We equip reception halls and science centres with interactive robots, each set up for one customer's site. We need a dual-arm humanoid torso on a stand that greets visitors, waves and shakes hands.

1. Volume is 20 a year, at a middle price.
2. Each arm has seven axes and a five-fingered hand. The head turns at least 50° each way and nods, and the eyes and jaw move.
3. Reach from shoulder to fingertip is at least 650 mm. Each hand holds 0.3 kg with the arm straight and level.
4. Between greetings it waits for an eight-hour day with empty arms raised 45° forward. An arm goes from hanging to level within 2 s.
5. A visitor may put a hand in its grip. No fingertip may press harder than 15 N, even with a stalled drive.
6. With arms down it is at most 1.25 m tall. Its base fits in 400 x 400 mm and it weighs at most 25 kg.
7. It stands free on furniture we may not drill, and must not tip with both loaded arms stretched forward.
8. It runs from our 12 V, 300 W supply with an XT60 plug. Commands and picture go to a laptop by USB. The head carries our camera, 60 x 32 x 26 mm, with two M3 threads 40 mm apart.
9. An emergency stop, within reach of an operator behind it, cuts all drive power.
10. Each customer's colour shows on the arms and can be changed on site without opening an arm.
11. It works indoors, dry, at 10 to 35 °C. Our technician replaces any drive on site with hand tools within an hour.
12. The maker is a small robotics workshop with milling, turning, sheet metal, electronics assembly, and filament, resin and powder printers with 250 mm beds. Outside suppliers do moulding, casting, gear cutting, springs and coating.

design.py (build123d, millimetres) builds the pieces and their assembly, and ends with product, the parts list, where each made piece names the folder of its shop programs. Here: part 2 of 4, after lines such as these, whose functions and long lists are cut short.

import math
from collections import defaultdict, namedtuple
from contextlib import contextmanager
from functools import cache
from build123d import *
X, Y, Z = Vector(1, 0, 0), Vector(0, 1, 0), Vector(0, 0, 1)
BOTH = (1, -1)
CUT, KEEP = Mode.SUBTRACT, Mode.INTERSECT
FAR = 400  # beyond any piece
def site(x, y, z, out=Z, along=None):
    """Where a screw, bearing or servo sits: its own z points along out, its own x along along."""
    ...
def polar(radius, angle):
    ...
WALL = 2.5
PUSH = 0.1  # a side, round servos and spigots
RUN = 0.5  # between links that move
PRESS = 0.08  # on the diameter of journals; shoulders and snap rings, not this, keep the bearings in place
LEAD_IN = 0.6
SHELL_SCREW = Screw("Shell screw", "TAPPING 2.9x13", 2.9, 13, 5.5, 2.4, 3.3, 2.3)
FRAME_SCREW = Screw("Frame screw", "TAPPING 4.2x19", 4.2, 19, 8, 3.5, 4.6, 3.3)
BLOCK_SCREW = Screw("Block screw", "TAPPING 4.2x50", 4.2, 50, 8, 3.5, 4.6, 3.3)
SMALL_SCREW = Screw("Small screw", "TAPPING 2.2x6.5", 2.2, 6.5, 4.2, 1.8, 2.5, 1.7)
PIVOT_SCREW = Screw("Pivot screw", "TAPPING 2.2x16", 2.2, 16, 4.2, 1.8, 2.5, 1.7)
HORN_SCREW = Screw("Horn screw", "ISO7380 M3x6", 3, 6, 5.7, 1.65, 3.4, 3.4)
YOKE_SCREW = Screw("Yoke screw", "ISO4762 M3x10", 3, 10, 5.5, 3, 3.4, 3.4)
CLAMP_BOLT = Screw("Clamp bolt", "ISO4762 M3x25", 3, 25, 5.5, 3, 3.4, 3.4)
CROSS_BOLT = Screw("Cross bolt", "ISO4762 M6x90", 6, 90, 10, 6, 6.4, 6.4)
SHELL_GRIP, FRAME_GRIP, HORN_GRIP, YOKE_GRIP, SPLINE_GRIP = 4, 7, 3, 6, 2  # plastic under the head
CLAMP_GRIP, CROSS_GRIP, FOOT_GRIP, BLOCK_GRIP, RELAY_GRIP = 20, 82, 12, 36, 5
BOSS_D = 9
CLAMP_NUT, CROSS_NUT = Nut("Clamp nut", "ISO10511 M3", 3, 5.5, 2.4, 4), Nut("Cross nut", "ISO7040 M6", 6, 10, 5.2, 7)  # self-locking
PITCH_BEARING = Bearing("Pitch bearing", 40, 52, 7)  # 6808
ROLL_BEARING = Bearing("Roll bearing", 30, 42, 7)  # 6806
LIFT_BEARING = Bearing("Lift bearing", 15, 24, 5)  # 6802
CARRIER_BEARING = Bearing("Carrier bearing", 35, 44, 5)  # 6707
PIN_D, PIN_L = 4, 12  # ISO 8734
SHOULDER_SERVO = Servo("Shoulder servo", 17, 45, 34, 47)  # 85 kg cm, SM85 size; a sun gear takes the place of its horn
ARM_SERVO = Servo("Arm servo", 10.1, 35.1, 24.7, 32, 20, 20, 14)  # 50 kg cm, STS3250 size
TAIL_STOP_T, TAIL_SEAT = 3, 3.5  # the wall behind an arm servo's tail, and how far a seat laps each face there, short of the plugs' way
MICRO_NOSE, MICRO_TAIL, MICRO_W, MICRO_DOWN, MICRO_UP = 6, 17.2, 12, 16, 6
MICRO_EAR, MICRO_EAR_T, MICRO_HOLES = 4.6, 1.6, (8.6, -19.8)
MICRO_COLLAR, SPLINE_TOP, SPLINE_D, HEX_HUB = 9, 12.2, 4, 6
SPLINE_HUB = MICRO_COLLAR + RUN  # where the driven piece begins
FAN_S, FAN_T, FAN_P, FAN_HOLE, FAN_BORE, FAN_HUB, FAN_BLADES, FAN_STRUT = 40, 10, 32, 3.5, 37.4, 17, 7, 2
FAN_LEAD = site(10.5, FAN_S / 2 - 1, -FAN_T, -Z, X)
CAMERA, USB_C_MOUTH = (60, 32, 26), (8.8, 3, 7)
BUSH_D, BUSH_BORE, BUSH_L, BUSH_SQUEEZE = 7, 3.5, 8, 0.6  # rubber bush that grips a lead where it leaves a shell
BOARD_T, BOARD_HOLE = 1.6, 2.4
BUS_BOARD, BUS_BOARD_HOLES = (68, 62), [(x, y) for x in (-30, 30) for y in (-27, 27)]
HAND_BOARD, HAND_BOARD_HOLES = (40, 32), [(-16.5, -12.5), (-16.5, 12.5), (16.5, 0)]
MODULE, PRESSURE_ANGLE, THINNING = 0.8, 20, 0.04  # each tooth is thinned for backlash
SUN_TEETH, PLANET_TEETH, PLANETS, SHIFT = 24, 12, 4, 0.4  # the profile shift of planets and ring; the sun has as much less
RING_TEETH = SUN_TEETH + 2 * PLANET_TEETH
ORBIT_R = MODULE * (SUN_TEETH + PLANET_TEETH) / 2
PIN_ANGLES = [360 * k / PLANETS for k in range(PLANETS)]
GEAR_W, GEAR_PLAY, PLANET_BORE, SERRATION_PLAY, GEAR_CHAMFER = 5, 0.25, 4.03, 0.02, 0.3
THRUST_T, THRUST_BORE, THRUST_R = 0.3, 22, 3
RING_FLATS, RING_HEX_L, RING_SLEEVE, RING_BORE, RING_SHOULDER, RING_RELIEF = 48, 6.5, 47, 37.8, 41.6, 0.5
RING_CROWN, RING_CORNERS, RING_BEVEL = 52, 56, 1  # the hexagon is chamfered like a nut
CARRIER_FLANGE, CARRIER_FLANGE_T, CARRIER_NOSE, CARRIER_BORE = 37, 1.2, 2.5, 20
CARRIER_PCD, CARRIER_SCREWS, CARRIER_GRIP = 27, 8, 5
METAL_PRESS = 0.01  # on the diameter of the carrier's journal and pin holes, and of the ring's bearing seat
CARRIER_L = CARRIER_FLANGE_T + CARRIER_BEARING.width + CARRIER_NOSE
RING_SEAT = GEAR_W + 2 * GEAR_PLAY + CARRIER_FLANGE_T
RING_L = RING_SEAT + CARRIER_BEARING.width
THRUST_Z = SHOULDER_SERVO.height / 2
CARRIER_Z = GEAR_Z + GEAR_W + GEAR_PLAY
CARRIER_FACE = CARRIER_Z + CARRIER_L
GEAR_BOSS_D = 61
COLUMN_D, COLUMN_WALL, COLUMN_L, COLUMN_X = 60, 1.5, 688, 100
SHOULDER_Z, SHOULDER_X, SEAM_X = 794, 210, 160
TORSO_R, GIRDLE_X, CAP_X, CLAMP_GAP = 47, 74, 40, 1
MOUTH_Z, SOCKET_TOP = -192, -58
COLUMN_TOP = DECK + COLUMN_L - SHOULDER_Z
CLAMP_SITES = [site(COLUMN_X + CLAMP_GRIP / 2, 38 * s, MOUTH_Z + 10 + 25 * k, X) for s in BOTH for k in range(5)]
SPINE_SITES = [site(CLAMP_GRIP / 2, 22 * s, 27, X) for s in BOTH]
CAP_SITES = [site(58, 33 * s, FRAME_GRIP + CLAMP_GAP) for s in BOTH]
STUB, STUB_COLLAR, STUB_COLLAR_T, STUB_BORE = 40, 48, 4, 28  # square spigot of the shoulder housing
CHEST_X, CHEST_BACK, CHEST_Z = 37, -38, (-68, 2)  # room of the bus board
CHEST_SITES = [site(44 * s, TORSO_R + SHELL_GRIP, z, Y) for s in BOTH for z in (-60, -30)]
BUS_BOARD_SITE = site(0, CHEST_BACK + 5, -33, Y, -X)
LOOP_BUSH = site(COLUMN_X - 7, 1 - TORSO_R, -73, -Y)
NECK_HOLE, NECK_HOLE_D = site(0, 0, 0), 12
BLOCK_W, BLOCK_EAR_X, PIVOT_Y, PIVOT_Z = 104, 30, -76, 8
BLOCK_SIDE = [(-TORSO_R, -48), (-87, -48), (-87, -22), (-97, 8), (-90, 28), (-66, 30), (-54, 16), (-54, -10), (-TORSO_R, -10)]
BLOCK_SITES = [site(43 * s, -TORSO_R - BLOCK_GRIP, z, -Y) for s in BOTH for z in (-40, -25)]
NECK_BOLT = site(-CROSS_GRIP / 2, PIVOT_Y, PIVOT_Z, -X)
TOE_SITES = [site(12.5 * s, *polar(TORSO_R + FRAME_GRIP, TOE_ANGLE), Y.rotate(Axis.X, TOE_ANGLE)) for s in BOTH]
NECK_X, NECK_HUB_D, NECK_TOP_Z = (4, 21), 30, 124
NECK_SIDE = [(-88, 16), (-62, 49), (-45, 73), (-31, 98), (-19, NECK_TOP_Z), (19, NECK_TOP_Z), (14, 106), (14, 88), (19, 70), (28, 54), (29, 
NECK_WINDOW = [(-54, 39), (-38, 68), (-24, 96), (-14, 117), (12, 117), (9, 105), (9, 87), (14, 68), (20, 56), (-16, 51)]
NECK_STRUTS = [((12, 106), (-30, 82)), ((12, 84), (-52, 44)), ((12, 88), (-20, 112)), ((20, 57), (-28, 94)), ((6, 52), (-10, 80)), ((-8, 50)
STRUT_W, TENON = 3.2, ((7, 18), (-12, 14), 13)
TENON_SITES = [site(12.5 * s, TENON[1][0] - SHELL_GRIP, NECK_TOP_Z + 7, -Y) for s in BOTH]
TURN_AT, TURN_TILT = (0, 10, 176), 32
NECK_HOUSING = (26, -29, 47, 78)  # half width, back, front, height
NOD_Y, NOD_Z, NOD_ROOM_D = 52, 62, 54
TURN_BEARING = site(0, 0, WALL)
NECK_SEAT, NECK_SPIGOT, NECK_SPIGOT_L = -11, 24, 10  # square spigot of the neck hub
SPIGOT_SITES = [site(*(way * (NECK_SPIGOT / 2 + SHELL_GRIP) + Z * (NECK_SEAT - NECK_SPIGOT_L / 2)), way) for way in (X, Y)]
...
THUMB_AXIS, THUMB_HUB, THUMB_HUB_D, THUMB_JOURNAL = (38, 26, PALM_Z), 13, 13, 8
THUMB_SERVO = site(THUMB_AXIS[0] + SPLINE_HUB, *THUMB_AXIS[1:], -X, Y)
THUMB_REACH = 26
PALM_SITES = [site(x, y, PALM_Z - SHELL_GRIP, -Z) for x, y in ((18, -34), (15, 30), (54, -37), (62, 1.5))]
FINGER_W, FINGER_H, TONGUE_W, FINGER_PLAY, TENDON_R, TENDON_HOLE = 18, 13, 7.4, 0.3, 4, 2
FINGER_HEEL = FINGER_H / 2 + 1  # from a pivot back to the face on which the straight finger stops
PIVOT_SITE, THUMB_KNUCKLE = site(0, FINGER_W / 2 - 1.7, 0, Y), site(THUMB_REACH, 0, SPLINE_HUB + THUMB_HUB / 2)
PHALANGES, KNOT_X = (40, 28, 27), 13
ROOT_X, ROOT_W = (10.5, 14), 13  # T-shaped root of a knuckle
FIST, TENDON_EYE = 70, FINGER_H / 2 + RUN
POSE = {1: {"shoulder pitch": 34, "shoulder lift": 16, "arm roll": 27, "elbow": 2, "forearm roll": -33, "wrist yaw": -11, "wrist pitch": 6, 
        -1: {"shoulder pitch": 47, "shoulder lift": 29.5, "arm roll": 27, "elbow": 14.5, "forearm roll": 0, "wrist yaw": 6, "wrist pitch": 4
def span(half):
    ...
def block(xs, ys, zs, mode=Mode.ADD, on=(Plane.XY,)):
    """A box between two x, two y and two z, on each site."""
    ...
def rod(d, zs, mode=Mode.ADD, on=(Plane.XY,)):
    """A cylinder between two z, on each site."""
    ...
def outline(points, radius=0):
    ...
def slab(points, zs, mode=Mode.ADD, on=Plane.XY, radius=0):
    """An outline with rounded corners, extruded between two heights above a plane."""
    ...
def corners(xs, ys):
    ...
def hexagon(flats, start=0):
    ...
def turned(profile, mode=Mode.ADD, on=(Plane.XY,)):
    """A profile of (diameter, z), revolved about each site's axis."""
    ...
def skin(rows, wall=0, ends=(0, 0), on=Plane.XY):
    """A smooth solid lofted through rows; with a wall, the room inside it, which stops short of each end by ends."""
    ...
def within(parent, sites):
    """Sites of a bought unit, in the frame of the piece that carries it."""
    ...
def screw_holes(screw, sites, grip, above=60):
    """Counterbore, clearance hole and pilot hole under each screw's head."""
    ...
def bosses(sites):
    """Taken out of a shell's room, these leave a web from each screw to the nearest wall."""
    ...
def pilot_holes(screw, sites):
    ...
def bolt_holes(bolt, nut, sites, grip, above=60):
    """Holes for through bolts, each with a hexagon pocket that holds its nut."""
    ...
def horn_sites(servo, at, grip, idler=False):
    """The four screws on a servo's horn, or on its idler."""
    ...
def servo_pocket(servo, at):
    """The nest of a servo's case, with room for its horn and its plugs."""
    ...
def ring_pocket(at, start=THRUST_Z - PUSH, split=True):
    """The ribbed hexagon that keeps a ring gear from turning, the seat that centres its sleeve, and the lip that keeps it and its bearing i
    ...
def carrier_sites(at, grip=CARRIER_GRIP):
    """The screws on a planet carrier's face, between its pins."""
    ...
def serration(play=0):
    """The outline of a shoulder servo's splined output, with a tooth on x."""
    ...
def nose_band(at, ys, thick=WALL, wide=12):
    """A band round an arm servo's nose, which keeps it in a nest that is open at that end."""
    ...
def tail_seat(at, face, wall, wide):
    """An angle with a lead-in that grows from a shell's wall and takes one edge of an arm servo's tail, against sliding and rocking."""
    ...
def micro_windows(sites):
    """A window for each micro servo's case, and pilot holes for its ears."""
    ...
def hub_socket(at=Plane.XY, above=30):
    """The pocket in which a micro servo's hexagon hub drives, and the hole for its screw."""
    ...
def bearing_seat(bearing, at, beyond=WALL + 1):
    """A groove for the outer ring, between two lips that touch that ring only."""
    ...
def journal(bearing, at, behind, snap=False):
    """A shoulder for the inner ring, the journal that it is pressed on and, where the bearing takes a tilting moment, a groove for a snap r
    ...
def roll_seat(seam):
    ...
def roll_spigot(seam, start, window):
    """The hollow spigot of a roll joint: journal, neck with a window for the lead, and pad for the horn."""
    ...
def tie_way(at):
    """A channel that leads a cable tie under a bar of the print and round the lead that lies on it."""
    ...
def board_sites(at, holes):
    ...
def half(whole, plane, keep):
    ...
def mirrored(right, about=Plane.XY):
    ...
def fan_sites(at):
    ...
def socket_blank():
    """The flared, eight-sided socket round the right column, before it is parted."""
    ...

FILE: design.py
def socket_holes():
    turned([(COLUMN_D + 2, MOUTH_Z), (COLUMN_D, MOUTH_Z + 1), (COLUMN_D, COLUMN_TOP), (COLUMN_D - 6, COLUMN_TOP), (COLUMN_D - 20, SOCKET_TOP - 6)], CUT, [site(COLUMN_X, 0, 0)])
    bolt_holes(CLAMP_BOLT, CLAMP_NUT, CLAMP_SITES, CLAMP_GRIP, COLUMN_X)


def make_socket_clamp():
    with BuildPart() as clamp:
        add(socket_blank())
        block((COLUMN_X + CLAMP_GAP / 2, FAR), span(FAR), span(FAR), KEEP)
        socket_holes()
    return clamp.part


def stub_seat():
    """The square seat of a shoulder housing's spigot, and the groove for its collar."""
    slab(corners(span(STUB / 2 + PUSH), span(STUB / 2)), (CAP_X, GIRDLE_X), CUT, Plane.YZ, 4)
    block((CAP_X - RUN, CAP_X + STUB_COLLAR_T + PUSH), span(STUB_COLLAR / 2 + RUN), span(STUB_COLLAR / 2 + RUN), CUT)


@cache
def torso_blank():
    with BuildPart() as torso:
        with BuildSketch(Plane.YZ):
            Circle(TORSO_R)
            Polygon(*corners(span(TORSO_R), (CHEST_Z[0] - 3, 0)), align=None)
        extrude(amount=GIRDLE_X)
        fillet(torso.edges().group_by(Axis.X)[-1].filter_by(lambda e: e.center().Z > CHEST_Z[0]), 8)
        block((CAP_X - RUN, FAR), span(FAR), (0, FAR), CUT)
        add(socket_blank())
        block((0, COLUMN_X - CLAMP_GAP / 2), span(FAR), span(FAR), KEEP)
        socket_holes()
        stub_seat()
        block((0, CHEST_X), (CHEST_BACK, FAR), CHEST_Z, CUT)
        rod(STUB_BORE + 10, (0, CAP_X), CUT, [Plane.YZ])
        slab([(COLUMN_X, COLUMN_TOP + 2), (COLUMN_X, -64), (70, -64), (45, -40), (30, -40), (30, -66), (55, COLUMN_TOP + 2)], span(17), CUT, Plane.XZ)  # cable way
        rod(BUSH_D, (-35, 2), CUT, [LOOP_BUSH])
        rod(NECK_HOLE_D, (0, FAR), CUT, [NECK_HOLE])
        posts = [s for s in board_sites(BUS_BOARD_SITE, BUS_BOARD_HOLES) if s.origin.X > 0]
        rod(6, (-8, -BOARD_T), on=posts)
        pilot_holes(SMALL_SCREW, posts)
        pilot_holes(FRAME_SCREW, CAP_SITES + TOE_SITES[:1])
        pilot_holes(BLOCK_SCREW, BLOCK_SITES[:2])
        pilot_holes(SHELL_SCREW, CHEST_SITES[:2])
    return torso.part


def with_spine_bolts(blank):
    with BuildPart() as torso:
        add(blank)
        bolt_holes(CLAMP_BOLT, CLAMP_NUT, SPINE_SITES, CLAMP_GRIP, 30)
    return torso.part


def make_right_torso_half():
    return with_spine_bolts(torso_blank())


def make_left_torso_half():
    return with_spine_bolts(mirrored(torso_blank(), Plane.YZ))


def make_girdle_cap():
    with BuildPart() as cap:
        rod(2 * TORSO_R, (CAP_X, GIRDLE_X), on=[site(0, 0, 0, X, -Z)])
        fillet(cap.edges().group_by(Axis.X)[-1], 8)
        block(span(FAR), span(FAR), (-FAR, CLAMP_GAP), CUT)
        stub_seat()
        screw_holes(FRAME_SCREW, CAP_SITES, FRAME_GRIP)
    return cap.part


def make_chest_cover():
    with BuildPart() as cover:
        slab(corners(span(CHEST_X + 14), (CHEST_Z[0] - 2, CHEST_Z[1] + 3)), (-TORSO_R - SHELL_GRIP, -TORSO_R), on=Plane.XZ, radius=6)
        chamfer(cover.edges().group_by(Axis.Y)[-1], 1.5)
        block(span(CHEST_X - 0.3), (TORSO_R - 2, TORSO_R), (CHEST_Z[0] + 0.3, CHEST_Z[1] - 0.3))
        block(span(CHEST_X - WALL), (0, TORSO_R + 1.5), (CHEST_Z[0] + WALL, CHEST_Z[1] - WALL), CUT)
        block(span(22), span(FAR), span(1.5), CUT, [site(0, 0, -15 - 9 * k) for k in range(5)])  # air for the shoulder fans
        screw_holes(SHELL_SCREW, CHEST_SITES, SHELL_GRIP)
    return cover.part


def make_neck_block():
    with BuildPart() as red:
        with BuildSketch(Plane.YZ) as side:
            Polygon(*reversed(BLOCK_SIDE), align=None)
            fillet(side.vertices().filter_by(lambda v: v.Y > -30 and v.X < -60), 16)
        extrude(amount=BLOCK_W / 2, both=True)
        chamfer(red.faces().filter_by(Axis.X).edges(), 1.5)
        block(span(BLOCK_EAR_X), span(FAR), (PIVOT_Z - NECK_HUB_D / 2 - 3, FAR), CUT)
        block(span(BLOCK_EAR_X + 4), (-FAR, PIVOT_Y - 4), (-FAR, -9), CUT)
        screw_holes(BLOCK_SCREW, BLOCK_SITES, BLOCK_GRIP)
        bolt_holes(CROSS_BOLT, CROSS_NUT, [NECK_BOLT], CROSS_GRIP)
    return red.part


# ================================================================ neck
@cache
def make_right_neck_plate():
    pivot = [site(0, PIVOT_Y, PIVOT_Z, X)]
    with BuildPart() as plate:
        slab(NECK_SIDE, NECK_X, on=Plane.YZ)
        with BuildSketch(mode=Mode.PRIVATE) as lattice:
            Polygon(*reversed(NECK_WINDOW), align=None)
            for a, b in NECK_STRUTS:
                SlotCenterPoint(((a[0] + b[0]) / 2, (a[1] + b[1]) / 2), b, STRUT_W, mode=CUT)
        with BuildSketch(Plane.YZ) as windows:
            add([window for window in lattice.faces() if window.area > STRUT_W ** 2])
            fillet(windows.vertices(), 0.5)
        extrude(amount=FAR, mode=CUT)
        rod(2 * (TORSO_R + PUSH), (0, FAR), CUT, [Plane.YZ])  # the toe screw draws this saddle down on the torso
        screw_holes(FRAME_SCREW, TOE_SITES[:1], FRAME_GRIP)
        rod(NECK_HUB_D, (NECK_X[0], BLOCK_EAR_X - 4), on=pivot)
        rod(14, (0, BLOCK_EAR_X), on=pivot)
        rod(CROSS_BOLT.clear, (0, FAR), CUT, pivot)
        block(TENON[0], TENON[1], (NECK_TOP_Z, NECK_TOP_Z + TENON[2]))
        chamfer(plate.edges().group_by(Axis.Z)[-1], LEAD_IN)
        pilot_holes(SHELL_SCREW, TENON_SITES[:1])
    return plate.part


def make_left_neck_plate():
    return mirrored(make_right_neck_plate(), Plane.YZ)


TURN_FRAME = site(*TURN_AT, Z.rotate(Axis.X, -TURN_TILT), X)


def make_neck_top():
    pocket = (-NECK_SPIGOT / 2 - 2 * PUSH, NECK_SPIGOT / 2 + PUSH)
    seat = TURN_FRAME.offset(NECK_SEAT - PUSH)  # the hub lies on the crests of the layers
    base = outline(corners(span(NECK_X[1] + 1), (-19, 21)), 3)
    with BuildPart() as top:
        loft([Plane.XY.offset(NECK_TOP_Z) * base, Plane.XY.offset(NECK_TOP_Z + 17) * base, seat * outline(corners(span(18), span(18)), 8)], ruled=True)
        block(pocket, pocket, (NECK_SEAT - NECK_SPIGOT_L - RUN, 0), CUT, [TURN_FRAME])
        for s in BOTH:
            block((s * (TENON[0][0] - PUSH), s * (TENON[0][1] + PUSH)), (TENON[1][0], TENON[1][1] + 2 * PUSH), (NECK_TOP_Z, NECK_TOP_Z + TENON[2] + RUN), CUT)
        screw_holes(SHELL_SCREW, TENON_SITES, SHELL_GRIP)
        screw_holes(SHELL_SCREW, within(TURN_FRAME, SPIGOT_SITES), SHELL_GRIP)
    return top.part


def make_neck_hub():  # about the turn axis
    with BuildPart() as hub:
        slab(corners(span(NECK_SPIGOT / 2), span(NECK_SPIGOT / 2)), (NECK_SEAT - NECK_SPIGOT_L, NECK_SEAT), radius=2)
        chamfer(hub.edges().group_by(Axis.Z)[0], LEAD_IN)
        rod(35, (NECK_SEAT, -1))
        journal(ROLL_BEARING, TURN_BEARING, WALL + 1, snap=True)
        rod(ARM_SERVO.horn_d + 2 * PUSH, (0, ARM_SERVO.horn_face), CUT, [TURN_SERVO])
        screw_holes(HORN_SCREW, horn_sites(ARM_SERVO, TURN_SERVO, HORN_GRIP), HORN_GRIP)
        pilot_holes(SHELL_SCREW, SPIGOT_SITES)
    return hub.part


@cache
def neck_housing():
    wide, back, front, high = NECK_HOUSING
    nose, tail = ARM_SERVO.horn_face - RUN, NOD_Y - ARM_SERVO.tail - PUSH
    with BuildPart() as room:
        slab(corners(span(wide - WALL), (back + WALL, front - WALL)), (13, high - WALL), radius=14)
        block(span(FAR), span(FAR), (20, 26), CUT)  # cradle of the turn servo
        block(span(FAR), (26, FAR), (NOD_Z - 15, FAR), CUT)  # cradle of the nod servo
        rod(NOD_ROOM_D + 2 * WALL, (nose - WALL, FAR), CUT, [site(0, NOD_Y, NOD_Z, X * s) for s in BOTH])
        block(span(FAR), (-6, 0), (41.5, 50.5), CUT)  # stop behind the turn servo
        block((2, FAR), (tail - TAIL_STOP_T, tail), (NOD_Z - TAIL_SEAT, FAR), CUT)  # stop behind the nod servo, beside its leads
        rod(BOSS_D, span(FAR), CUT, NECK_HOUSING_SITES)
        rod(BUSH_D + 2 * WALL, (1 - BUSH_L, 0), CUT, [NECK_BUSH])
    with BuildPart() as housing:
        with BuildSketch() as plan:
            Polygon(*corners(span(wide), (back, front)), align=None)
            fillet(plan.vertices().group_by(Axis.Y)[0], 16)
            fillet(plan.vertices().group_by(Axis.Y)[-1], 10)
        extrude(amount=high)
        chamfer(housing.faces().filter_by(Axis.Z).edges(), 1.5)
        slab(corners((30, NOD_Y + 14), (NOD_Z - 16, high)), span(nose), on=Plane.YZ, radius=6)
        rod(NOD_ROOM_D, (nose, FAR), CUT, [site(0, NOD_Y, NOD_Z, X * s) for s in BOTH])
        add(room.part, mode=CUT)
        bearing_seat(ROLL_BEARING, TURN_BEARING)
        servo_pocket(ARM_SERVO, TURN_SERVO)
        servo_pocket(ARM_SERVO, NOD_SERVO)
        rod(ARM_SERVO.horn_d + 2, span(FAR), CUT, [NOD_SERVO])
        block(span(10), (front - 10, FAR), (34, 45.5), CUT)  # the lead comes in
        rod(BUSH_D, (-BUSH_L, 1), CUT, [NECK_BUSH])  # and goes on to the head
        screw_holes(SHELL_SCREW, NECK_HOUSING_SITES, SHELL_GRIP)
    return housing.part


def make_right_neck_housing():
    return half(neck_housing(), Plane.YZ, Keep.TOP)


def make_left_neck_housing():
    return half(neck_housing(), Plane.YZ, Keep.BOTTOM)


# ================================================================ head
@cache
def face_shell():
    """The open-backed face, before the jaw is parted from it."""
    with BuildPart() as room:
        add(skin(MASK_ROWS, WALL, (3, 3), UPRIGHT))
        block(span(1.5), span(FAR), (RIB_Z, FAR), CUT, [site(RIB_X * s, 0, 0) for s in BOTH])
        rod(BOSS_D, (-FAR, -SHELL_GRIP), CUT, MASK_SITES)
        block(span(27), span(15), (-YOKE_GRIP, 9), CUT, [CAMERA_SITE])
    with BuildPart() as shell:
        add(skin(MASK_ROWS, on=UPRIGHT))
        add(skin(NOSE_ROWS, on=UPRIGHT))
        for z, y in ((MOUTH_LINE + 4, 70), (MOUTH_LINE - 5.5, 67)):  # lips
            add(skin([(x, y - back - r, y - back + r, z - 0.7 * r, z + 0.7 * r, 2) for x, back, r in ((-23, 5, 1.5), (-12, 1, 4), (0, 0, 5), (12, 1, 4), (23, 5, 1.5))]))
        slab(corners(span(CAMERA[0] / 2 - 1), span(CAMERA[1] / 2)), (-14, 0), on=CAMERA_SITE, radius=4)
        block(span(RIB_X + 3), (0, 34), (126, 138))
        add(room.part, mode=CUT)
        block(span(CAMERA[0] / 2 + 1), span(CAMERA[1] / 2 + 1), (0, 9), CUT, [CAMERA_SITE])
        with BuildSketch(Plane.YZ):  # the open back
            with BuildLine():
                Spline(*MASK_RIM)
                Polyline(MASK_RIM[-1], (-FAR, 0), MASK_RIM[0])
            make_face()
        extrude(amount=FAR, both=True, mode=CUT)
    return shell.part


def make_mask():
    eyes = [site(EYE_X * s, EYE_Y, EYE_Z, Y, X) for s in BOTH]
    with BuildPart() as mask:
        add(face_shell())
        block(span(FAR), span(FAR), (-FAR, MOUTH_LINE), CUT)
        with BuildSketch(*eyes):
            Ellipse(EYE_D / 2 + 3, EYE_D / 2 - 0.5)
        extrude(amount=40, mode=CUT)
        with Locations(*eyes):
            Sphere(EYE_D / 2 + 1, mode=CUT)
        pilot_holes(SHELL_SCREW, MASK_SITES)
        screw_holes(YOKE_SCREW, CAMERA_SCREWS, YOKE_GRIP, 8)
        rod(16, span(12), CUT, [CAMERA_SITE])
        tie_way(MASK_TIE)
    return mask.part


def make_jaw():
    with BuildPart() as arms:
        for s in BOTH:
            slab([(JAW_Y - 7, JAW_Z + 7), (JAW_Y + 7, JAW_Z + 7), (JAW_Y + 11, -90), (JAW_Y - 9, -90)], sorted((s * JAW_X, s * (JAW_X + JAW_ARM_T))), on=Plane.YZ, radius=6)
            block((s * JAW_X, s * FAR), (JAW_Y - 10, JAW_Y + 12), (-FAR, -62))
        add(skin(MASK_ROWS, 1, (1, 1), UPRIGHT), mode=KEEP)
    with BuildPart() as jaw:
        add(face_shell())
        slab([*JAW_TOP, (-40, FAR), (120, FAR)], span(FAR), CUT, Plane.YZ)
        rod(56, (-FAR, 0), CUT, [site(0, JAW_Y, -106, Y, -Z)])  # throat
        add(arms.part)
        hub_socket(JAW_SERVO, 1)
        rod(PIVOT_SCREW.clear, (-6, 0), CUT, [JAW_PIVOT])
    return jaw.part


def make_head_frame():
    inner, outer = ARM_SERVO.horn_face, ARM_SERVO.horn_face + FRAME_T
    posts = board_sites(HEAD_BOARD_SITE, HAND_BOARD_HOLES)
    with BuildPart() as frame:
        slab(SHELF + [(-x, y) for x, y in reversed(SHELF)], (SHELF_Z, SHELF_Z + FRAME_T), radius=4)
        for s in BOTH:
            slab(CHEEK_SIDE, sorted((s * inner, s * outer)), on=Plane.YZ, radius=0.8)
            rod(26, (s * inner, s * outer), on=[Plane.YZ])
        for tab in MASK_SITES:
            x, y, z = tab.origin
            xs, zs = ((x - 6, x + 6), (SHELF_Z, z + 6)) if z > SHELF_Z else ((math.copysign(inner, x), x + math.copysign(6, x)), (z - 6, z + 6))
            block(xs, (y, y + SHELL_GRIP), zs)
        rod(SHELL_SCREW.clear, (-SHELL_GRIP, 0), CUT, MASK_SITES)
        rod(BOSS_D, (inner, JAW_X - JAW_SLIP), on=[site(0, JAW_Y, JAW_Z, -X)])
        pilot_holes(PIVOT_SCREW, [JAW_PIVOT])
        rod(6, (-7, -BOARD_T), on=posts)
        pilot_holes(SMALL_SCREW, posts)
        micro_windows([*EYE_SERVOS, JAW_SERVO])
        screw_holes(HORN_SCREW, horn_sites(ARM_SERVO, NOD_HORN, HORN_GRIP) + horn_sites(ARM_SERVO, NOD_HORN, HORN_GRIP, True), HORN_GRIP, 3)
    return frame.part


def make_eyeball():  # about its servo's axis
    centre = SPLINE_HUB + EYE_FLAT
    with BuildPart() as eye:
        with Locations((0, 0, centre)):
            Sphere(EYE_D / 2)
        block(span(FAR), span(FAR), (SPLINE_HUB, centre + EYE_FLAT + 1), KEEP)
        turned([(4, EYE_D / 2 - 2.5), (4, EYE_D / 2 - 1.5), (12, EYE_D / 2 - 1.2), (12, EYE_D)], CUT, [site(0, 0, centre, Y)])
        hub_socket()
    return eye.part


# ================================================================ shoulder gear
def tip_radius(teeth, shift):
    return MODULE * (teeth / 2 + 1 + shift)


def flank(teeth, shift, root, tip, thinning):
    """Points up an involute flank, from the base circle or the root: radius, and angle from the tooth's middle."""
    pitch, pressure = MODULE * teeth / 2, math.radians(PRESSURE_ANGLE)
    base = pitch * math.cos(pressure)
    at_base = (MODULE * (math.pi / 2 + 2 * shift * math.tan(pressure)) - thinning) / (2 * pitch) + math.tan(pressure) - pressure
    first, last = (math.tan(math.acos(min(base / radius, 1))) for radius in (root, tip))
    rolls = [first + (last - first) * k / 4 for k in range(5)]
    return [(base * math.hypot(1, roll), math.degrees(at_base - roll + math.atan(roll))) for roll in rolls]


def toothed(teeth, root, points, root_fillet=0):
    """A wheel's outline, with a tooth on x."""
    right, left = ([polar(radius, s * angle) for radius, angle in points] for s in BOTH)
    with BuildSketch(mode=Mode.PRIVATE) as tooth:
        with BuildLine():
            Spline(*right)
            ThreePointArc(right[-1], (points[-1][0], 0), left[-1])
            Spline(*left)
            Polyline(left[0], polar(root - MODULE, -points[0][1]), polar(root - MODULE, points[0][1]), right[0])
        make_face()
    with BuildSketch(mode=Mode.PRIVATE) as wheel:
        Circle(root)
        with PolarLocations(0, teeth):
            add(tooth.face())
        if root_fillet:
            fillet(wheel.vertices().filter_by(lambda v: math.hypot(v.X, v.Y) < root + 0.01), root_fillet)
    return wheel.face()


def spur(teeth, shift):
    tip = tip_radius(teeth, shift)
    root = tip - 2.25 * MODULE
    extrude(toothed(teeth, root, flank(teeth, shift, root, tip, THINNING), 0.38 * MODULE), GEAR_W, dir=Z)


def make_sun_gear():
    with BuildPart() as sun:
        spur(SUN_TEETH, -SHIFT)
        slab(serration(SERRATION_PLAY), (0, GEAR_W), CUT)  # 15T x 7.6 servo spline
    return sun.part


def make_planet_gear():
    with BuildPart() as planet:
        spur(PLANET_TEETH, SHIFT)
        rod(PLANET_BORE, (0, GEAR_W), CUT)  # runs on a 4 m6 dowel
    return planet.part


def ring_gap():
    """One flank of a gap between the ring's teeth."""
    return flank(RING_TEETH, SHIFT, RING_BORE / 2, tip_radius(RING_TEETH, SHIFT) + MODULE / 4, -THINNING)


def make_ring_gear():
    seat, c = CARRIER_BEARING.outer - METAL_PRESS, GEAR_CHAMFER  # 6707 bearing
    with BuildPart() as ring:
        slab(hexagon(RING_FLATS), (0, RING_L))
        turned([(RING_CROWN, 0), (RING_CORNERS, RING_BEVEL), (RING_CORNERS, RING_HEX_L - RING_BEVEL), (RING_CROWN, RING_HEX_L),
                (RING_SLEEVE, RING_HEX_L), (RING_SLEEVE, RING_L - LEAD_IN), (RING_SLEEVE - 2 * LEAD_IN, RING_L)], KEEP)
        extrude(toothed(RING_TEETH, RING_BORE / 2, ring_gap()), RING_SEAT, dir=Z, mode=CUT)
        turned([(RING_SHOULDER, RING_SEAT - RING_RELIEF), (RING_SHOULDER, RING_SEAT), (seat, RING_SEAT), (seat, RING_L - c), (seat + 2 * c, RING_L)], CUT)
    return ring.part


def make_planet_carrier():
    d, c = CARRIER_BEARING.bore + METAL_PRESS, GEAR_CHAMFER  # 6707 bearing
    with BuildPart() as carrier:
        turned([(CARRIER_FLANGE, 0), (CARRIER_FLANGE, CARRIER_FLANGE_T), (d, CARRIER_FLANGE_T), (d, CARRIER_L - c), (d - 2 * c, CARRIER_L)])
        rod(CARRIER_BORE, (0, CARRIER_L), CUT)
        rod(PIN_D - METAL_PRESS, (0, CARRIER_L), CUT, [site(*polar(ORBIT_R, a), 0) for a in PIN_ANGLES])
        rod(YOKE_SCREW.d, (-CARRIER_L, 0), CUT, carrier_sites(Plane.XY.offset(-CARRIER_Z), 0))
    return carrier.part


def make_thrust_plate():  # keeps the planets on their pins and the grease in
    with BuildPart() as plate:
        slab(hexagon(RING_FLATS), (0, THRUST_T), radius=THRUST_R)
        rod(THRUST_BORE, (0, THRUST_T), CUT)
    return plate.part

# ================================================================ shoulder
@cache
def shoulder_housing():
    back, face = PITCH_SERVO.origin.X - THRUST_Z, PITCH_SERVO.origin.X + THRUST_Z
    with BuildPart() as room:
        add(skin(HOUSING_ROWS, WALL))
        block((GIRDLE_X + 6, PITCH_CARRIER_X - 7.5), span(FAR), span(FAR), KEEP)
        block((0, back + 5), span(21), (-FAR, -18), CUT)  # cradle of the servo's back
        block((0, back + 5), span(FAR), (2, 22), CUT)
        block((GIRDLE_X + 6, back), span(10), (0, 23))  # the fan's lead and its air pass behind the servo
        block((face - 4.5, FAR), span(21), (-FAR, 0), CUT)  # cradle of the servo's face
        rod(GEAR_BOSS_D, (face - 4.5, FAR), CUT, [Plane.YZ])
        block(span(FAN_S / 2 + 3), (-FAN_S, FAN_S / 2 + 3), (-FAN_T - 8, 9), CUT, [FAN_SITE])
        bosses(HOUSING_SITES + [site(*(s.origin - X * 8)) for s in HOUSING_SITES[1::2]])  # the inner webs run on to the end wall
    with BuildPart() as housing:
        add(skin(HOUSING_ROWS))
        slab(corners(span(FAN_S / 2 + 3), span(FAN_S / 2 + 3)), (-22, 0), on=FAN_SITE, radius=4)
        slab(corners(span(STUB / 2), span(STUB / 2)), (CAP_X, GIRDLE_X + 2), on=Plane.YZ, radius=5)
        slab(corners(span(STUB_COLLAR / 2), span(STUB_COLLAR / 2)), (CAP_X, CAP_X + STUB_COLLAR_T), on=Plane.YZ, radius=5)
        add(room.part, mode=CUT)
        rod(STUB_BORE, (0, 85), CUT, [site(0, 0, 0, X, Z)])
        bearing_seat(PITCH_BEARING, PITCH_SEAT)
        servo_pocket(SHOULDER_SERVO, PITCH_SERVO)
        ring_pocket(PITCH_SERVO)
        slab(corners(span(FAN_S / 2 + 0.3), span(FAN_S / 2 + 0.3)), (-FAN_T, 9), CUT, FAN_SITE, 2)
        rod(FAN_BORE - 1, (-FAN_T - 8, 0), CUT, [FAN_SITE])
        block(span(2.2), (-1.8, 8), (0, 12), CUT, within(FAN_SITE, [FAN_LEAD]))  # the fan's leads
        pilot_holes(SHELL_SCREW, fan_sites(FAN_SITE))
        screw_holes(SHELL_SCREW, HOUSING_SITES, SHELL_GRIP)
        for well, s in zip(HOUSING_SITES[1::2], BOTH):
            block(span(WELL_NOTCH / 2), (0, s * FAR), (WELL_LIP, FAR), CUT, [well])
    return housing.part


def make_housing_back():
    return half(shoulder_housing(), Plane.XY, Keep.TOP)


def make_housing_front():
    return half(shoulder_housing(), Plane.XY, Keep.BOTTOM)


ABOUT_Y = [site(0, 0, 0, Y, -Z)]
PITCH_CARRIER = site(0, 0, PITCH_SERVO.origin.X - SHOULDER_X, Z, X)
YOKE_SEAT = site(0, 0, PITCH_SEAT.origin.X - SHOULDER_X, -Z)


@cache
def make_right_yoke():
    with BuildPart() as yoke:
        with BuildSketch(Plane.XZ):
            with BuildLine():
                Spline(*YOKE_PROFILE)
                Polyline(YOKE_PROFILE[-1], (0, YOKE_PROFILE[-1][1]), (0, YOKE_BACK), YOKE_PROFILE[0])
            make_face()
        revolve(axis=Axis.Z)
        block((-14, FAR), (-FAR, -CAP_HALF), (-17, FAR), CUT)  # the bracket's post swings here
        turned([(CHEEK_D, 30), (CHEEK_D, CHEEK_OUT - 7), (CHEEK_D - 4, CHEEK_OUT - 3), (CHEEK_D - 14, CHEEK_OUT - 0.5), (CHEEK_D - 30, CHEEK_OUT + 1)], on=ABOUT_Y)
        rod(2 * STUD_R + STUD_D + 6, (-FAR, DRUM_Y + RUN), CUT, ABOUT_Y)
        turned([(DRUM_D, -30), (DRUM_D, DRUM_Y + 1), (DRUM_D - 2, DRUM_Y), (ARBOR_D, DRUM_Y), (ARBOR_D, ARBOR_Y + 1), (ARBOR_D - 2, ARBOR_Y)], on=ABOUT_Y)
        rod(STUD_D, (SPRING_Y - 4, -45), on=[site(0, 0, -STUD_R, Y)])
        with BuildSketch():  # the crowned hollow under the hood
            with BuildLine():
                ThreePointArc((CAP_R - 7, -CHEEK_Y), (CAP_R + 2, 0), (CAP_R - 7, CHEEK_Y))
                Polyline((CAP_R - 7, CHEEK_Y), (0, CHEEK_Y), (0, -CHEEK_Y), (CAP_R - 7, -CHEEK_Y))
            make_face()
        revolve(axis=Axis.Y, mode=CUT)
        slab([(-FAR, HOOD_Z), (5, HOOD_Z), (5, -CAP_R - 1), (FAR, -CAP_R - 1), (FAR, FAR), (-FAR, FAR)], span(CHEEK_Y), CUT, Plane.XZ)
        journal(PITCH_BEARING, YOKE_SEAT, WALL + 1, snap=True)
        pilot, mouth = CARRIER_BEARING.bore + 2 * PUSH, CARRIER_FACE - CARRIER_NOSE
        turned([(pilot + 2, mouth), (pilot, mouth + 1), (pilot, CARRIER_FACE)], CUT, [PITCH_CARRIER])  # centres the carrier
        seat = LIFT_BEARING.outer
        turned([(seat - 3, -WALL), (seat - 3, 0), (seat - PRESS, 0), (seat - PRESS, LIFT_BEARING.width), (seat + 1, LIFT_BEARING.width + 1), (seat + 1, 40)], CUT, [LIFT_SEAT])
        screw_holes(YOKE_SCREW, carrier_sites(PITCH_CARRIER) + carrier_sites(LIFT_SERVO), CARRIER_GRIP, 22)
    return yoke.part


def make_left_yoke():
    return mirrored(make_right_yoke())


def make_spring_bracket():
    face = ARBOR_Y - 1
    with BuildPart() as bracket:
        with BuildSketch(Plane.XZ.offset(-face)):
            Circle(15)
            SlotCenterPoint((POST_X / 2, 0), (POST_X, 0), POST_D)
        extrude(amount=BRACKET_T)
        chamfer(bracket.edges().group_by(Axis.Y)[0], 2)
        rod(POST_D, (face, POST_Y), on=[site(POST_X, 0, 0, Y)])
        slab([(30, face - BRACKET_T - 0.1), (POST_X + POST_D / 2 + 1, face + 12), (FAR, -FAR)], span(FAR), CUT)
        rod(LIFT_BEARING.outer - 2, (face, LIFT_SEAT.origin.Y - LIFT_BEARING.width - 2), on=ABOUT_Y)
        journal(LIFT_BEARING, site(0, LIFT_SEAT.origin.Y - LIFT_BEARING.width, 0, Y), 2)
        turned([(LIFT_BEARING.bore - 1, POST_Y), (LIFT_BEARING.bore - 1, AXLE_END - LEAD_IN), (LIFT_BEARING.bore - 2, AXLE_END)], on=ABOUT_Y)
        turned([(BUSH_D + 5, face - BRACKET_T), (BUSH_D, face - BRACKET_T + 3), (BUSH_D, AXLE_END - 3), (BUSH_D + 3, AXLE_END)], CUT, ABOUT_Y)
        screw_holes(SHELL_SCREW, BRACKET_SITES, SHELL_GRIP)
    return bracket.part


def spring_path(side):
    """The helper spring about z, from the leg on the yoke's stud to the leg on the bracket's post: start angle and degrees of coil."""
    on_stud = -90 - math.degrees(math.acos((SPRING_R + (STUD_D + SPRING_WIRE) / 2) / STUD_R))
    on_post = POSE[side]["shoulder lift"] + math.degrees(math.acos((SPRING_R + (POST_D + SPRING_WIRE) / 2) / POST_X))
    return on_stud, 360 * SPRING_TURNS + (on_stud - on_post) % 360


def spring_line(side):
    """The wire's middle line in the yoke's frame, seen from behind: first leg, coil, second leg."""
    start, sweep_angle = spring_path(side)
    coil = Edge.make_helix(SPRING_PITCH, SPRING_PITCH * sweep_angle / 360, SPRING_R, lefthand=side > 0).rotate(Axis.Z, side * start)
    first, second = (Vector(way.X, way.Y).normalized() * SPRING_LEG for way in (coil % 0, coil % 1))
    return [Edge.make_line(coil @ 0 - first, coil @ 0), coil, Edge.make_line(coil @ 1, coil @ 1 + second)]


def helper_spring(side):
    line = spring_line(side)
    with BuildPart() as spring:
        with BuildSketch(Plane(line[0] @ 0, z_dir=line[0] % 0)):
            Circle(SPRING_WIRE / 2)
        sweep(path=Wire(line))
    return spring.part


def make_right_spring():
    return helper_spring(1)


def make_left_spring():
    return helper_spring(-1)


@cache
def shoulder_cap():
    hub_axis = [site(0, 0, ARM_OFFSET, X, Y)]
    with BuildPart() as room:
        add(skin(CAP_ROWS, WALL))
        block((-12, ROLL_X - 12.5), span(FAR), span(FAR), KEEP)
        block((-FAR, 48), (12, FAR), span(20), CUT)  # nest of the lift servo
        block((36, 48), span(FAR), span(20), CUT)
        block((-FAR, -6), span(FAR), span(20), CUT)
        rod(GEAR_BOSS_D, (12, FAR), CUT, ABOUT_Y)
        rod(2 * CAP_R, (-FAR, AXLE_END), CUT, ABOUT_Y)
        bosses(CAP_HALF_SITES)
    with BuildPart() as cap:
        add(skin(CAP_ROWS))
        for s in BOTH:
            rod(2 * CAP_R + 4, (s * CAP_HALF, s * FAR), CUT, ABOUT_Y)
        rod(POST_D, (POST_Y, -30), on=[site(POST_X, 0, 0, Y)])
        turned([(GEAR_BOSS_D, 12), (GEAR_BOSS_D, CAP_HALF - 1), (GEAR_BOSS_D - 2, CAP_HALF)], on=ABOUT_Y)  # round the ring gear, behind the yoke's front cheek
        add(room.part, mode=CUT)
        servo_pocket(SHOULDER_SERVO, LIFT_SERVO)
        ring_pocket(LIFT_SERVO, -LIFT_SERVO.origin.Y, split=False)  # open to the parting face
        rod(LIFT_BEARING.bore - 1 + 2 * PUSH, (-FAR, -20), CUT, ABOUT_Y)
        block(span(HUB_FLANGE / 2), span(HUB_FLANGE / 2 + PUSH), (HUB_FLANGE_X[0] - PUSH, HUB_FLANGE_X[1] + PUSH), CUT, hub_axis)
        rod(ROLL_BEARING.bore + 3, (52, FAR), CUT, hub_axis)
        pilot_holes(SHELL_SCREW, BRACKET_SITES)
        screw_holes(SHELL_SCREW, CAP_HALF_SITES, SHELL_GRIP)
    return cap.part


@cache
def make_right_cap_front():
    return half(shoulder_cap(), Plane.XZ, Keep.BOTTOM)


@cache
def make_right_cap_back():
    return half(shoulder_cap(), Plane.XZ, Keep.TOP)


def make_left_cap_front():
    return mirrored(make_right_cap_front())


def make_left_cap_back():
    return mirrored(make_right_cap_back())


def make_roll_hub():
    with BuildPart() as hub:
        slab(corners(span(HUB_FLANGE / 2), span(HUB_FLANGE / 2)), HUB_FLANGE_X, on=Plane.YZ, radius=4)
        chamfer(hub.faces().filter_by(Axis.X).edges(), LEAD_IN)
        roll_spigot(ROLL_X, 0, -1)
    return hub.part


# ================================================================ upper arm
def panel_zone(grow):
    """All that lies outside the red panel's seat, between its two bevelled edges."""
    with BuildPart(mode=Mode.PRIVATE) as zone:
        for height in (0, 20):
            front, back = ([(x - ROLL_X + (grow if x > ROLL_X else 0), y + s * (grow + PANEL_BEVEL * (height - rim))) for x, y in edge]
                           for s, edge, rim in zip(BOTH, PANEL_EDGES, PANEL_RIMS))
            with BuildSketch(PANEL_SEAT.offset(height)):
                with BuildLine():
                    Spline(*front)
                    Line(front[-1], back[0])
                    Spline(*back)
                    Line(back[-1], front[0])
                make_face()
        loft(ruled=True)
    return zone.part


@cache
def upper_arm():
    inner_face = RUN - ARM_SERVO.horn_face
    with BuildPart() as room:
        add(skin(UPPER_ROWS, WALL))
        block((0, ROLL_X + 12), span(FAR), span(FAR), CUT)
        block((ELBOW_X - 30, FAR), span(FAR), span(FAR), CUT)
        for xs in ((90, 96), (106, 114), (123, 128)):  # cradle of the roll servo, open on the inner side for the leads
            block(xs, span(FAR), (-16, FAR), CUT)
        block((251, 261), span(FAR), (8, FAR), CUT)  # under the panel's lower screw
        block(span(FAR), span(FAR), (-PANEL_FLOOR, FAR), CUT, [PANEL_SEAT])  # the floor that keeps the arm closed without its panel
        rod(ELBOW_SWEEP_D + 2 * WALL, (-FAR, inner_face + WALL), CUT, [ELBOW_SERVO])
        bosses(UPPER_SITES)
        rod(BUSH_D + 2 * WALL, (-BUSH_L, 16), CUT, [ELBOW_BUSH])
    with BuildPart() as arm:
        add(skin(UPPER_ROWS))
        add(panel_zone(0.3), mode=CUT)
        turned([(ELBOW_D, -25), (ELBOW_D, ELBOW_DRUM_Z - 1.5), (ELBOW_D - 3, ELBOW_DRUM_Z)], on=[site(ELBOW_X, 0, 0, Z, X + Y)])
        rod(ELBOW_SWEEP_D, (-FAR, inner_face), CUT, [ELBOW_SERVO])
        add(room.part, mode=CUT)
        bearing_seat(ROLL_BEARING, roll_seat(ROLL_X))
        bearing_seat(ROLL_BEARING, ELBOW_SERVO.offset(ELBOW_SEAT_Z))
        servo_pocket(ARM_SERVO, ROLL_SERVO)
        servo_pocket(ARM_SERVO, ELBOW_SERVO)
        turned([(ARM_SERVO.horn_d + 2, -30), (ARM_SERVO.horn_d + 2, 19), (HUB_NECK_D + 2, 19), (HUB_NECK_D + 2, 30)], CUT, [ELBOW_SERVO])
        block((115, 130), (-42, -22), span(12), CUT)  # the roll servo's leads
        rod(BUSH_D, (-BUSH_L - 1, 18), CUT, [ELBOW_BUSH])
        tie_way(ARM_TIE)
        pilot_holes(SHELL_SCREW, PANEL_SITES)
        screw_holes(SHELL_SCREW, UPPER_SITES, SHELL_GRIP)
    return arm.part


@cache
def make_right_arm_front():
    return half(upper_arm(), Plane.XZ, Keep.BOTTOM)


@cache
def make_right_arm_back():
    return half(upper_arm(), Plane.XZ, Keep.TOP)


@cache
def make_right_arm_panel():
    with BuildPart() as panel:
        add(skin(UPPER_ROWS))
        add(panel_zone(0), mode=KEEP)
        screw_holes(SHELL_SCREW, PANEL_SITES, SHELL_GRIP)
    return panel.part


def make_left_arm_front():
    return mirrored(make_right_arm_front())


def make_left_arm_back():
    return mirrored(make_right_arm_back())


def make_left_arm_panel():
    return mirrored(make_right_arm_panel())


# ================================================================ elbow and forearm
@cache
def make_right_elbow_fork():
    inner = -ARM_SERVO.horn_face
    with BuildPart() as fork:
        add(skin(FORK_ROWS))
        slab([(-6, -FAR), (-6, 19), (29, 19), (29, FAR), (-FAR, 0)], (-FAR, inner), CUT)  # blunts the cheek's rim
        turned([(44, inner + 1), (44, inner - 6), (38, inner - 9.5)])
        slab(FORK_GAP, (inner, FAR), CUT)
        rod(ELBOW_D + 3, (inner, FAR), CUT)
        rod(POST_D + 0.4, (0, FAR), CUT, [site(*ELBOW_POST)])
        roll_spigot(TWIST_X, 0, 1)
        turned([(BUSH_D, -22), (BUSH_D, 0), (BUSH_D + 14, 14)], CUT, [FORK_BUSH])  # flared where the lead flexes
        pilot_holes(SHELL_SCREW, ELBOW_BRACKET_SITES)
        screw_holes(HORN_SCREW, horn_sites(ARM_SERVO, Plane.XY, HORN_GRIP, True), HORN_GRIP)
    return fork.part


@cache
def make_right_elbow_bracket():
    low = ELBOW_DRUM_Z + RUN
    with BuildPart() as bracket:
        with BuildSketch(Plane.XY.offset(low)):
            SlotCenterPoint((ELBOW_POST[0] / 2 + 2, 9), ELBOW_POST[:2], POST_D)
        extrude(amount=BRACKET_T + 3)
        chamfer(bracket.edges().group_by(Axis.Z)[-1], 2)
        turned([(ELBOW_D - 4, low), (ELBOW_D - 4, low + 4), (ELBOW_D - 8, low + 6)])
        rod(POST_D, (0, low - ELBOW_POST[2]), on=[site(*ELBOW_POST)])
        journal(ROLL_BEARING, site(0, 0, ELBOW_SEAT_Z + ROLL_BEARING.width, -Z), 4)
        rod(HUB_NECK_D, (ARM_SERVO.horn_face, low))
        screw_holes(HORN_SCREW, horn_sites(ARM_SERVO, Plane.XY, HORN_GRIP), HORN_GRIP)
        screw_holes(SHELL_SCREW, ELBOW_BRACKET_SITES, SHELL_GRIP)
    return bracket.part


def make_left_elbow_fork():
    return mirrored(make_right_elbow_fork())


def make_left_elbow_bracket():
    return mirrored(make_right_elbow_bracket())


def sheath_sockets(at, way, deep=10):
    """A socket for the end of each tendon sheath, and the hole through which the lines go on."""
    x, y, z = at
    turned([(GUIDE_HOLE, -deep), (GUIDE_HOLE, 0), (SHEATH_D + 0.4, 0), (SHEATH_D + 0.4, 6), (SHEATH_D + 2, 18)], CUT, [site(x, y * s, z, way) for s in BOTH])


@cache
def forearm():
    posts = board_sites(HAND_BOARD_SITE, HAND_BOARD_HOLES)
    with BuildPart() as room:
        add(skin(FOREARM_ROWS, WALL, (0, -1)))
        block((0, TWIST_X + 12), span(FAR), span(FAR), CUT)
        for xs in ((74, 80), (101, 106)):  # cradle of the roll servo
            block(xs, span(FAR), (-FAR, 15), CUT)
        block((106, 111), span(FAR), (2, 15), CUT)
        block((208, 224), span(FAR), span(FAR), CUT)  # cradle of the yaw servo
        bosses(FOREARM_SITES)
        rod(5.4, (-FAR, -2), CUT, BED_SITES)
        rod(6, (-FAR, -BOARD_T), CUT, posts)
    with BuildPart() as arm:
        add(skin(FOREARM_ROWS))
        add(room.part, mode=CUT)
        for s in BOTH:
            block((226, FAR), span(FAR), (s * (ARM_SERVO.horn_face - RUN - 1), s * FAR), CUT)
        block((226, FAR), span(22.5), span(FAR), CUT)
        nose_band(YAW_SERVO, span(SHEATH_SLOT[0]))
        bearing_seat(ROLL_BEARING, roll_seat(TWIST_X))
        servo_pocket(ARM_SERVO, TWIST_SERVO)
        servo_pocket(ARM_SERVO, YAW_SERVO)
        for seat in YAW_SEATS:
            tail_seat(YAW_SERVO, *seat)
        block((100, 112), (-37, -22), span(11), CUT)  # the roll servo's leads
        block((205, 226), (11, 18), (-17, -8), CUT)  # the thumb servo's lead
        rod(BUSH_D, (-19, 2), CUT, [WRIST_BUSH])
        for x, y, long, wide in FOREARM_WINDOWS:
            slab(corners((x - long / 2, x + long / 2), (y - wide / 2, y + wide / 2)), (15.5, FAR), CUT, radius=2)
        for s in BOTH:  # the sheaths slide in open slots, so that the shell lifts off them
            block((207, 226), [s * y for y in SHEATH_SLOT], (0, SHEATH_RUN[1] + 1), CUT)
        pilot_holes(SMALL_SCREW, BED_SITES + posts)
        screw_holes(SHELL_SCREW, FOREARM_SITES, SHELL_GRIP)
    return arm.part


@cache
def make_right_forearm_back():
    return half(forearm(), Plane.XY, Keep.TOP)


@cache
def make_right_forearm_belly():
    return half(forearm(), Plane.XY, Keep.BOTTOM)


def make_left_forearm_back():
    return mirrored(make_right_forearm_back())


def make_left_forearm_belly():
    return mirrored(make_right_forearm_belly())


def make_servo_bed():
    with BuildPart() as bed:
        block(BED_X, span(BED_HALF), BED_Z)
        block((BED_X[0], BED_X[0] + BED_WALL), span(RAIL_Y[0]), (0, SHEATH_START[2] + 4))  # the sheaths push on this wall
        block((BED_X[0], MID_GUIDE[0]), span(1.5), (0, MID_GUIDE[2]))
        for s in BOTH:
            block((BED_X[0], BED_X[1] - 8), [s * y for y in RAIL_Y], (0, RAIL_Z))
            turned([(SHEATH_D + 4.4, 0), (SHEATH_D + 3, 5)], on=[site(SHEATH_START[0], s * SHEATH_START[1], SHEATH_START[2], -X)])
            for (x, y, z), ys in ((SIDE_GUIDE, RAIL_Y), (MID_GUIDE, (0, 5.7))):  # posts with an eye for the tendons
                block((x - 1.5, x + 1.5), (s * ys[0], s * ys[1]), (0, z + 2.6))
                rod(GUIDE_HOLE, span(1.5), CUT, [site(x, s * y, z, X)])
        side = [(BED_X[0] - 6, 16), (BED_X[0] + 4, BED_HALF), (BED_X[1] - 2, BED_HALF), (BED_X[1], BED_HALF - 2)]
        slab(side + [(x, -y) for x, y in reversed(side)], span(FAR), KEEP)
        sheath_sockets(SHEATH_START, -X, BED_WALL)
        micro_windows(SPOOL_SERVOS.values())
        screw_holes(SMALL_SCREW, BED_SITES, 2, 4)
    return bed.part


def make_spool():  # about its servo's axis
    top = SPLINE_TOP + SPLINE_GRIP + 0.6
    grooves = [p for core, z in zip(SPOOL_CORES, SPOOL_GROOVES) for p in ((SPOOL_D, z - 0.7), (core, z - 0.4), (core, z + 0.4), (SPOOL_D, z + 0.7))]
    with BuildPart() as spool:
        turned([(SPOOL_D, SPLINE_HUB), *grooves, (SPOOL_D, top)])
        rod(1.2, (0, top), CUT, [site(SPOOL_CORES[0] / 2 + 0.2, 0, 0)])  # both lines are knotted through here
        hub_socket()
    return spool.part


# ================================================================ wrist and hand
FLEX_HORN = site(WRIST_LINK, 0, 0, Y, -X)
WRIST_SITES = [[s for idler in (False, True) for s in horn_sites(ARM_SERVO, at, HORN_GRIP, idler)] for at in (Plane.XY, FLEX_HORN)]


def make_wrist_link():
    inner, outer = ARM_SERVO.horn_face, ARM_SERVO.horn_face + HORN_GRIP
    with BuildPart() as link:
        slab([(-12, -12), (-3, -outer), (60, -outer), (60, outer), (-3, outer), (-12, 12)], span(outer), radius=6)
        side = [(-20, outer + 4), (22, outer + 4), (27, 11), (WRIST_LINK + 11, 11)]
        slab(side + [(x, -z) for x, z in reversed(side)], span(FAR), KEEP, Plane.XZ, 9)
        block(span(FAR), span(inner), span(inner), CUT)
        block((-FAR, 13), span(FAR), span(inner), CUT)
        rod(HORN_SCREW.clear, (-HORN_GRIP, 0), CUT, WRIST_SITES[0] + WRIST_SITES[1])
    return link.part


def tongue(at, back):
    """The middle leaf of a finger joint, with a groove that leads both tendons round its pivot."""
    pivot = within(at, ABOUT_Y)
    block((-back, 0), span(TONGUE_W / 2), span(FINGER_H / 2 - 0.5), on=[at])
    rod(FINGER_H - 1, span(TONGUE_W / 2), on=pivot)
    block(span(FINGER_H / 2 + 0.5), span(0.7), span(FINGER_H / 2), CUT, [at])
    rod(2 * TENDON_R - TENDON_D - 0.2, span(0.7), on=pivot)
    rod(PIVOT_SCREW.clear, span(TONGUE_W / 2), CUT, pivot)


def tendon_holes(at, xs):
    rod(TENDON_HOLE, xs, CUT, within(at, [site(0, 0, s * TENDON_R, X) for s in BOTH]))


def knuckle_site(finger):
    return site(*KNUCKLES[finger], 0, Z, X.rotate(Axis.Z, FINGER_SPLAY))


@cache
def hand():
    thumb = [site(*THUMB_AXIS, -X, Z)]
    knuckles = [knuckle_site(finger) for finger in KNUCKLES]
    link = ARM_SERVO.horn_face + HORN_GRIP + HORN_SCREW.head_h + RUN
    with BuildPart() as room:
        add(skin(HAND_ROWS, WALL))
        block((HEEL_NOTCH + 11, KNUCKLE_WALL), span(FAR), span(FAR), KEEP)
        block((0, 33), (-19, FAR), span(FAR), CUT)  # cradle of the pitch servo
        block((30, 51), (2, FAR), (-FAR, 0), CUT)  # cradle of the thumb servo
        bosses(PALM_SITES[2:3])
        rod(BOSS_D - 1, span(FAR), CUT, PALM_SITES[3:])
    with BuildPart() as body:
        add(skin(HAND_ROWS))
        for x, y in KNUCKLES.values():  # a ridge over each metacarpal
            crest = 1 - (abs(y) / 48) ** 3.8 / 3
            add(skin([(at, y * fan - r, y * fan + r, top * crest - 1.6 * r, top * crest, 2) for at, fan, r, top in
                      ((14, 0.7, 5, 20), (35, 0.8, 8, 22), (60, 0.93, 9, 19), (x - 12, 1, 9, 15), (x - 5, 1, 7, 12))]))
        add(room.part, mode=CUT)
        block((-FAR, HEEL_NOTCH), span(link), span(FAR), CUT)
        turned([(DRIVER_WAY + 6, -47), (DRIVER_WAY, -36), (DRIVER_WAY, 30), (DRIVER_WAY + 6, 41)], CUT, ABOUT_Y)  # the driver's way to the horn screws
        block(span(DRIVER_WAY / 2 - 0.5), span(FAR), (PALM_Z, 0), CUT)
        nose_band(FLEX_SERVO, (PALM_Z + 1, ARM_SERVO.width / 2 + HOOK_T), HOOK_T, HOOK_W)
        block((-FINGER_HEEL, 30), span(12), span(30), CUT, knuckles)
        block((-FINGER_HEEL, 30), (-30, 0), span(30), CUT, knuckles[-1:])
        block((-ROOT_X[1], 0), span(TONGUE_W / 2 + PUSH), (PALM_Z, FINGER_H / 2 - 0.4), CUT, knuckles)
        block((-ROOT_X[1] - PUSH, PUSH - ROOT_X[0]), span(ROOT_W / 2 + PUSH), (PALM_Z, FINGER_H / 2 - 0.4), CUT, knuckles)
        block((-29, -ROOT_X[1]), span(2.5), (-1, 6), CUT, knuckles)
        block((SHEATH_END[0] + 2, 36), span(19), (12, 17.2), CUT)
        servo_pocket(ARM_SERVO, FLEX_SERVO)
        block((0, 40), (-17, 3), (-18, -12), CUT)  # the leads' way under the servo
        block((-MICRO_TAIL - PUSH, MICRO_NOSE + PUSH), span(MICRO_W / 2), (-MICRO_DOWN - PUSH, MICRO_COLLAR + RUN), CUT, [THUMB_SERVO])
        block((-MICRO_TAIL - MICRO_EAR - 0.3, MICRO_NOSE + MICRO_EAR + 0.3), span(MICRO_W / 2), (-PUSH, MICRO_EAR_T + PUSH), CUT, [THUMB_SERVO])
        rod(THUMB_HUB_D + 2, (-RUN, THUMB_HUB + RUN), CUT, thumb)
        rod(THUMB_JOURNAL + 0.4, (0, THUMB_HUB + 5), CUT, thumb)
        y, z = THUMB_AXIS[1:]
        slab([(y + 3, z + 7), (y + 40, z - 9), (y + 40, z - 40), (y - 11, z - 40), (y - 7.4, z)], (THUMB_AXIS[0] - THUMB_HUB - RUN, THUMB_AXIS[0] + RUN), CUT, Plane.YZ)
        block((24, 33), (18, 30), (z + 2, 16), CUT)  # the thumb's tendons
        sheath_sockets(SHEATH_END, -X)
        screw_holes(SHELL_SCREW, PALM_SITES, SHELL_GRIP)
    return body.part


@cache
def make_right_hand_back():
    return half(hand(), Plane.XY.offset(PALM_Z), Keep.TOP)


@cache
def make_right_palm():
    return half(hand(), Plane.XY.offset(PALM_Z), Keep.BOTTOM)


def make_left_hand_back():
    return mirrored(make_right_hand_back())


def make_left_palm():
    return mirrored(make_right_palm())


def make_knuckle():
    with BuildPart() as knuckle:
        block((-ROOT_X[1], -ROOT_X[0]), span(ROOT_W / 2), (PALM_Z, FINGER_H / 2 - 0.5))
        chamfer(knuckle.edges().group_by(Axis.Z)[-1], 0.4)
        block((-ROOT_X[1], -FINGER_HEEL), span(TONGUE_W / 2), (PALM_Z, 0))
        tongue(Plane.XY, ROOT_X[0] + 1)
        rod(TENDON_HOLE, (-2, 12), CUT, [site(-6, 0, TENDON_R, -X), site(-6, 0, -TENDON_R, Vector(6 - ROOT_X[1], 0, TENDON_R))])
    return knuckle.part


def make_thumb_base():  # about its servo's axis; the thumb points along x
    top = SPLINE_HUB + THUMB_HUB
    with BuildPart() as base:
        rod(THUMB_HUB_D, (SPLINE_HUB, top))
        slab(corners((0, THUMB_REACH), span(THUMB_HUB_D / 2 - 0.5)), (SPLINE_HUB, top))
        block((-FINGER_HEEL, 30), span(30), span(30), CUT, [THUMB_KNUCKLE])
        turned([(THUMB_JOURNAL, top), (THUMB_JOURNAL, top + 4), (THUMB_JOURNAL - 1, top + 4.5)])
        tongue(THUMB_KNUCKLE, 11)
        slab([(-7, top - 4.8), (4, top - 4.8), (12, SPLINE_HUB + 1.5), (20, SPLINE_HUB + 1.5), (20, top - 1.2), (-7, top - 1.2)], span(TENDON_HOLE / 2), CUT, Plane.XZ)
        hub_socket()
    return base.part


def finger_fork():
    """The two outer leaves at a finger link's root: round toward the palm, square at the back, where they stop the straight finger."""
    with BuildPart(mode=Mode.PRIVATE) as corner:
        block((-FINGER_H, 0), span(FINGER_W), (-FINGER_H, 0))
        rod(FINGER_H, span(FINGER_W), CUT, ABOUT_Y)
    add(corner.part, mode=CUT)
    block((-FINGER_HEEL, TENDON_EYE), span(TONGUE_W / 2 + FINGER_PLAY), span(FINGER_H), CUT)
    screw_holes(PIVOT_SCREW, [PIVOT_SITE], FINGER_W / 2, 3)


def phalanx(length):
    end = length - FINGER_HEEL
    with BuildPart() as link:
        slab(corners(span(FINGER_W / 2), span(FINGER_H / 2 - 0.1)), (FINGER_PLAY - FINGER_HEEL, end), on=Plane.YZ, radius=3)
        chamfer(link.edges().group_by(Axis.X)[-1], 1)
        tongue(site(length, 0, 0), FINGER_H / 2 + 2)
        finger_fork()
        if end > 22:
            slab(corners((11, end - 4), span(3)), span(FINGER_H), CUT, radius=2)  # the tendons show here
        tendon_holes(Plane.XY, (0, length - 6))
    return link.part


def make_first_phalanx():
    return phalanx(PHALANGES[0])


def make_second_phalanx():
    return phalanx(PHALANGES[1])


def make_fingertip():
    with BuildPart() as tip:
        rings = [(FINGER_PLAY - FINGER_HEEL, FINGER_W / 2, FINGER_H / 2 - 0.1, 3), (9, FINGER_W / 2, FINGER_H / 2 - 0.1, 3), (PHALANGES[2] - 6, 7.8, 5.5, 4), (PHALANGES[2] - 2, 6, 4, 3.5), (PHALANGES[2], 3.2, 2, 1.8)]
        loft([Plane.YZ.offset(x) * outline(corners(span(y), span(z)), r) for x, y, z, r in rings], ruled=True)
        finger_fork()
        tendon_holes(Plane.XY, (0, KNOT_X))
        rod(4, span(FINGER_H), CUT, [site(KNOT_X, 0, 0)])  # both tendons are drawn taut and knotted here
    return tip.part


# ================================================================ links, and the order in which the copies are fitted
PLACES, BODIES = defaultdict(list), defaultdict(list)
JOINTS, JOINS, DRIVES, COUPLES, SPRINGS, TENDONS, TOOLS, HARNESSES, ORDER = ([] for _ in range(9))
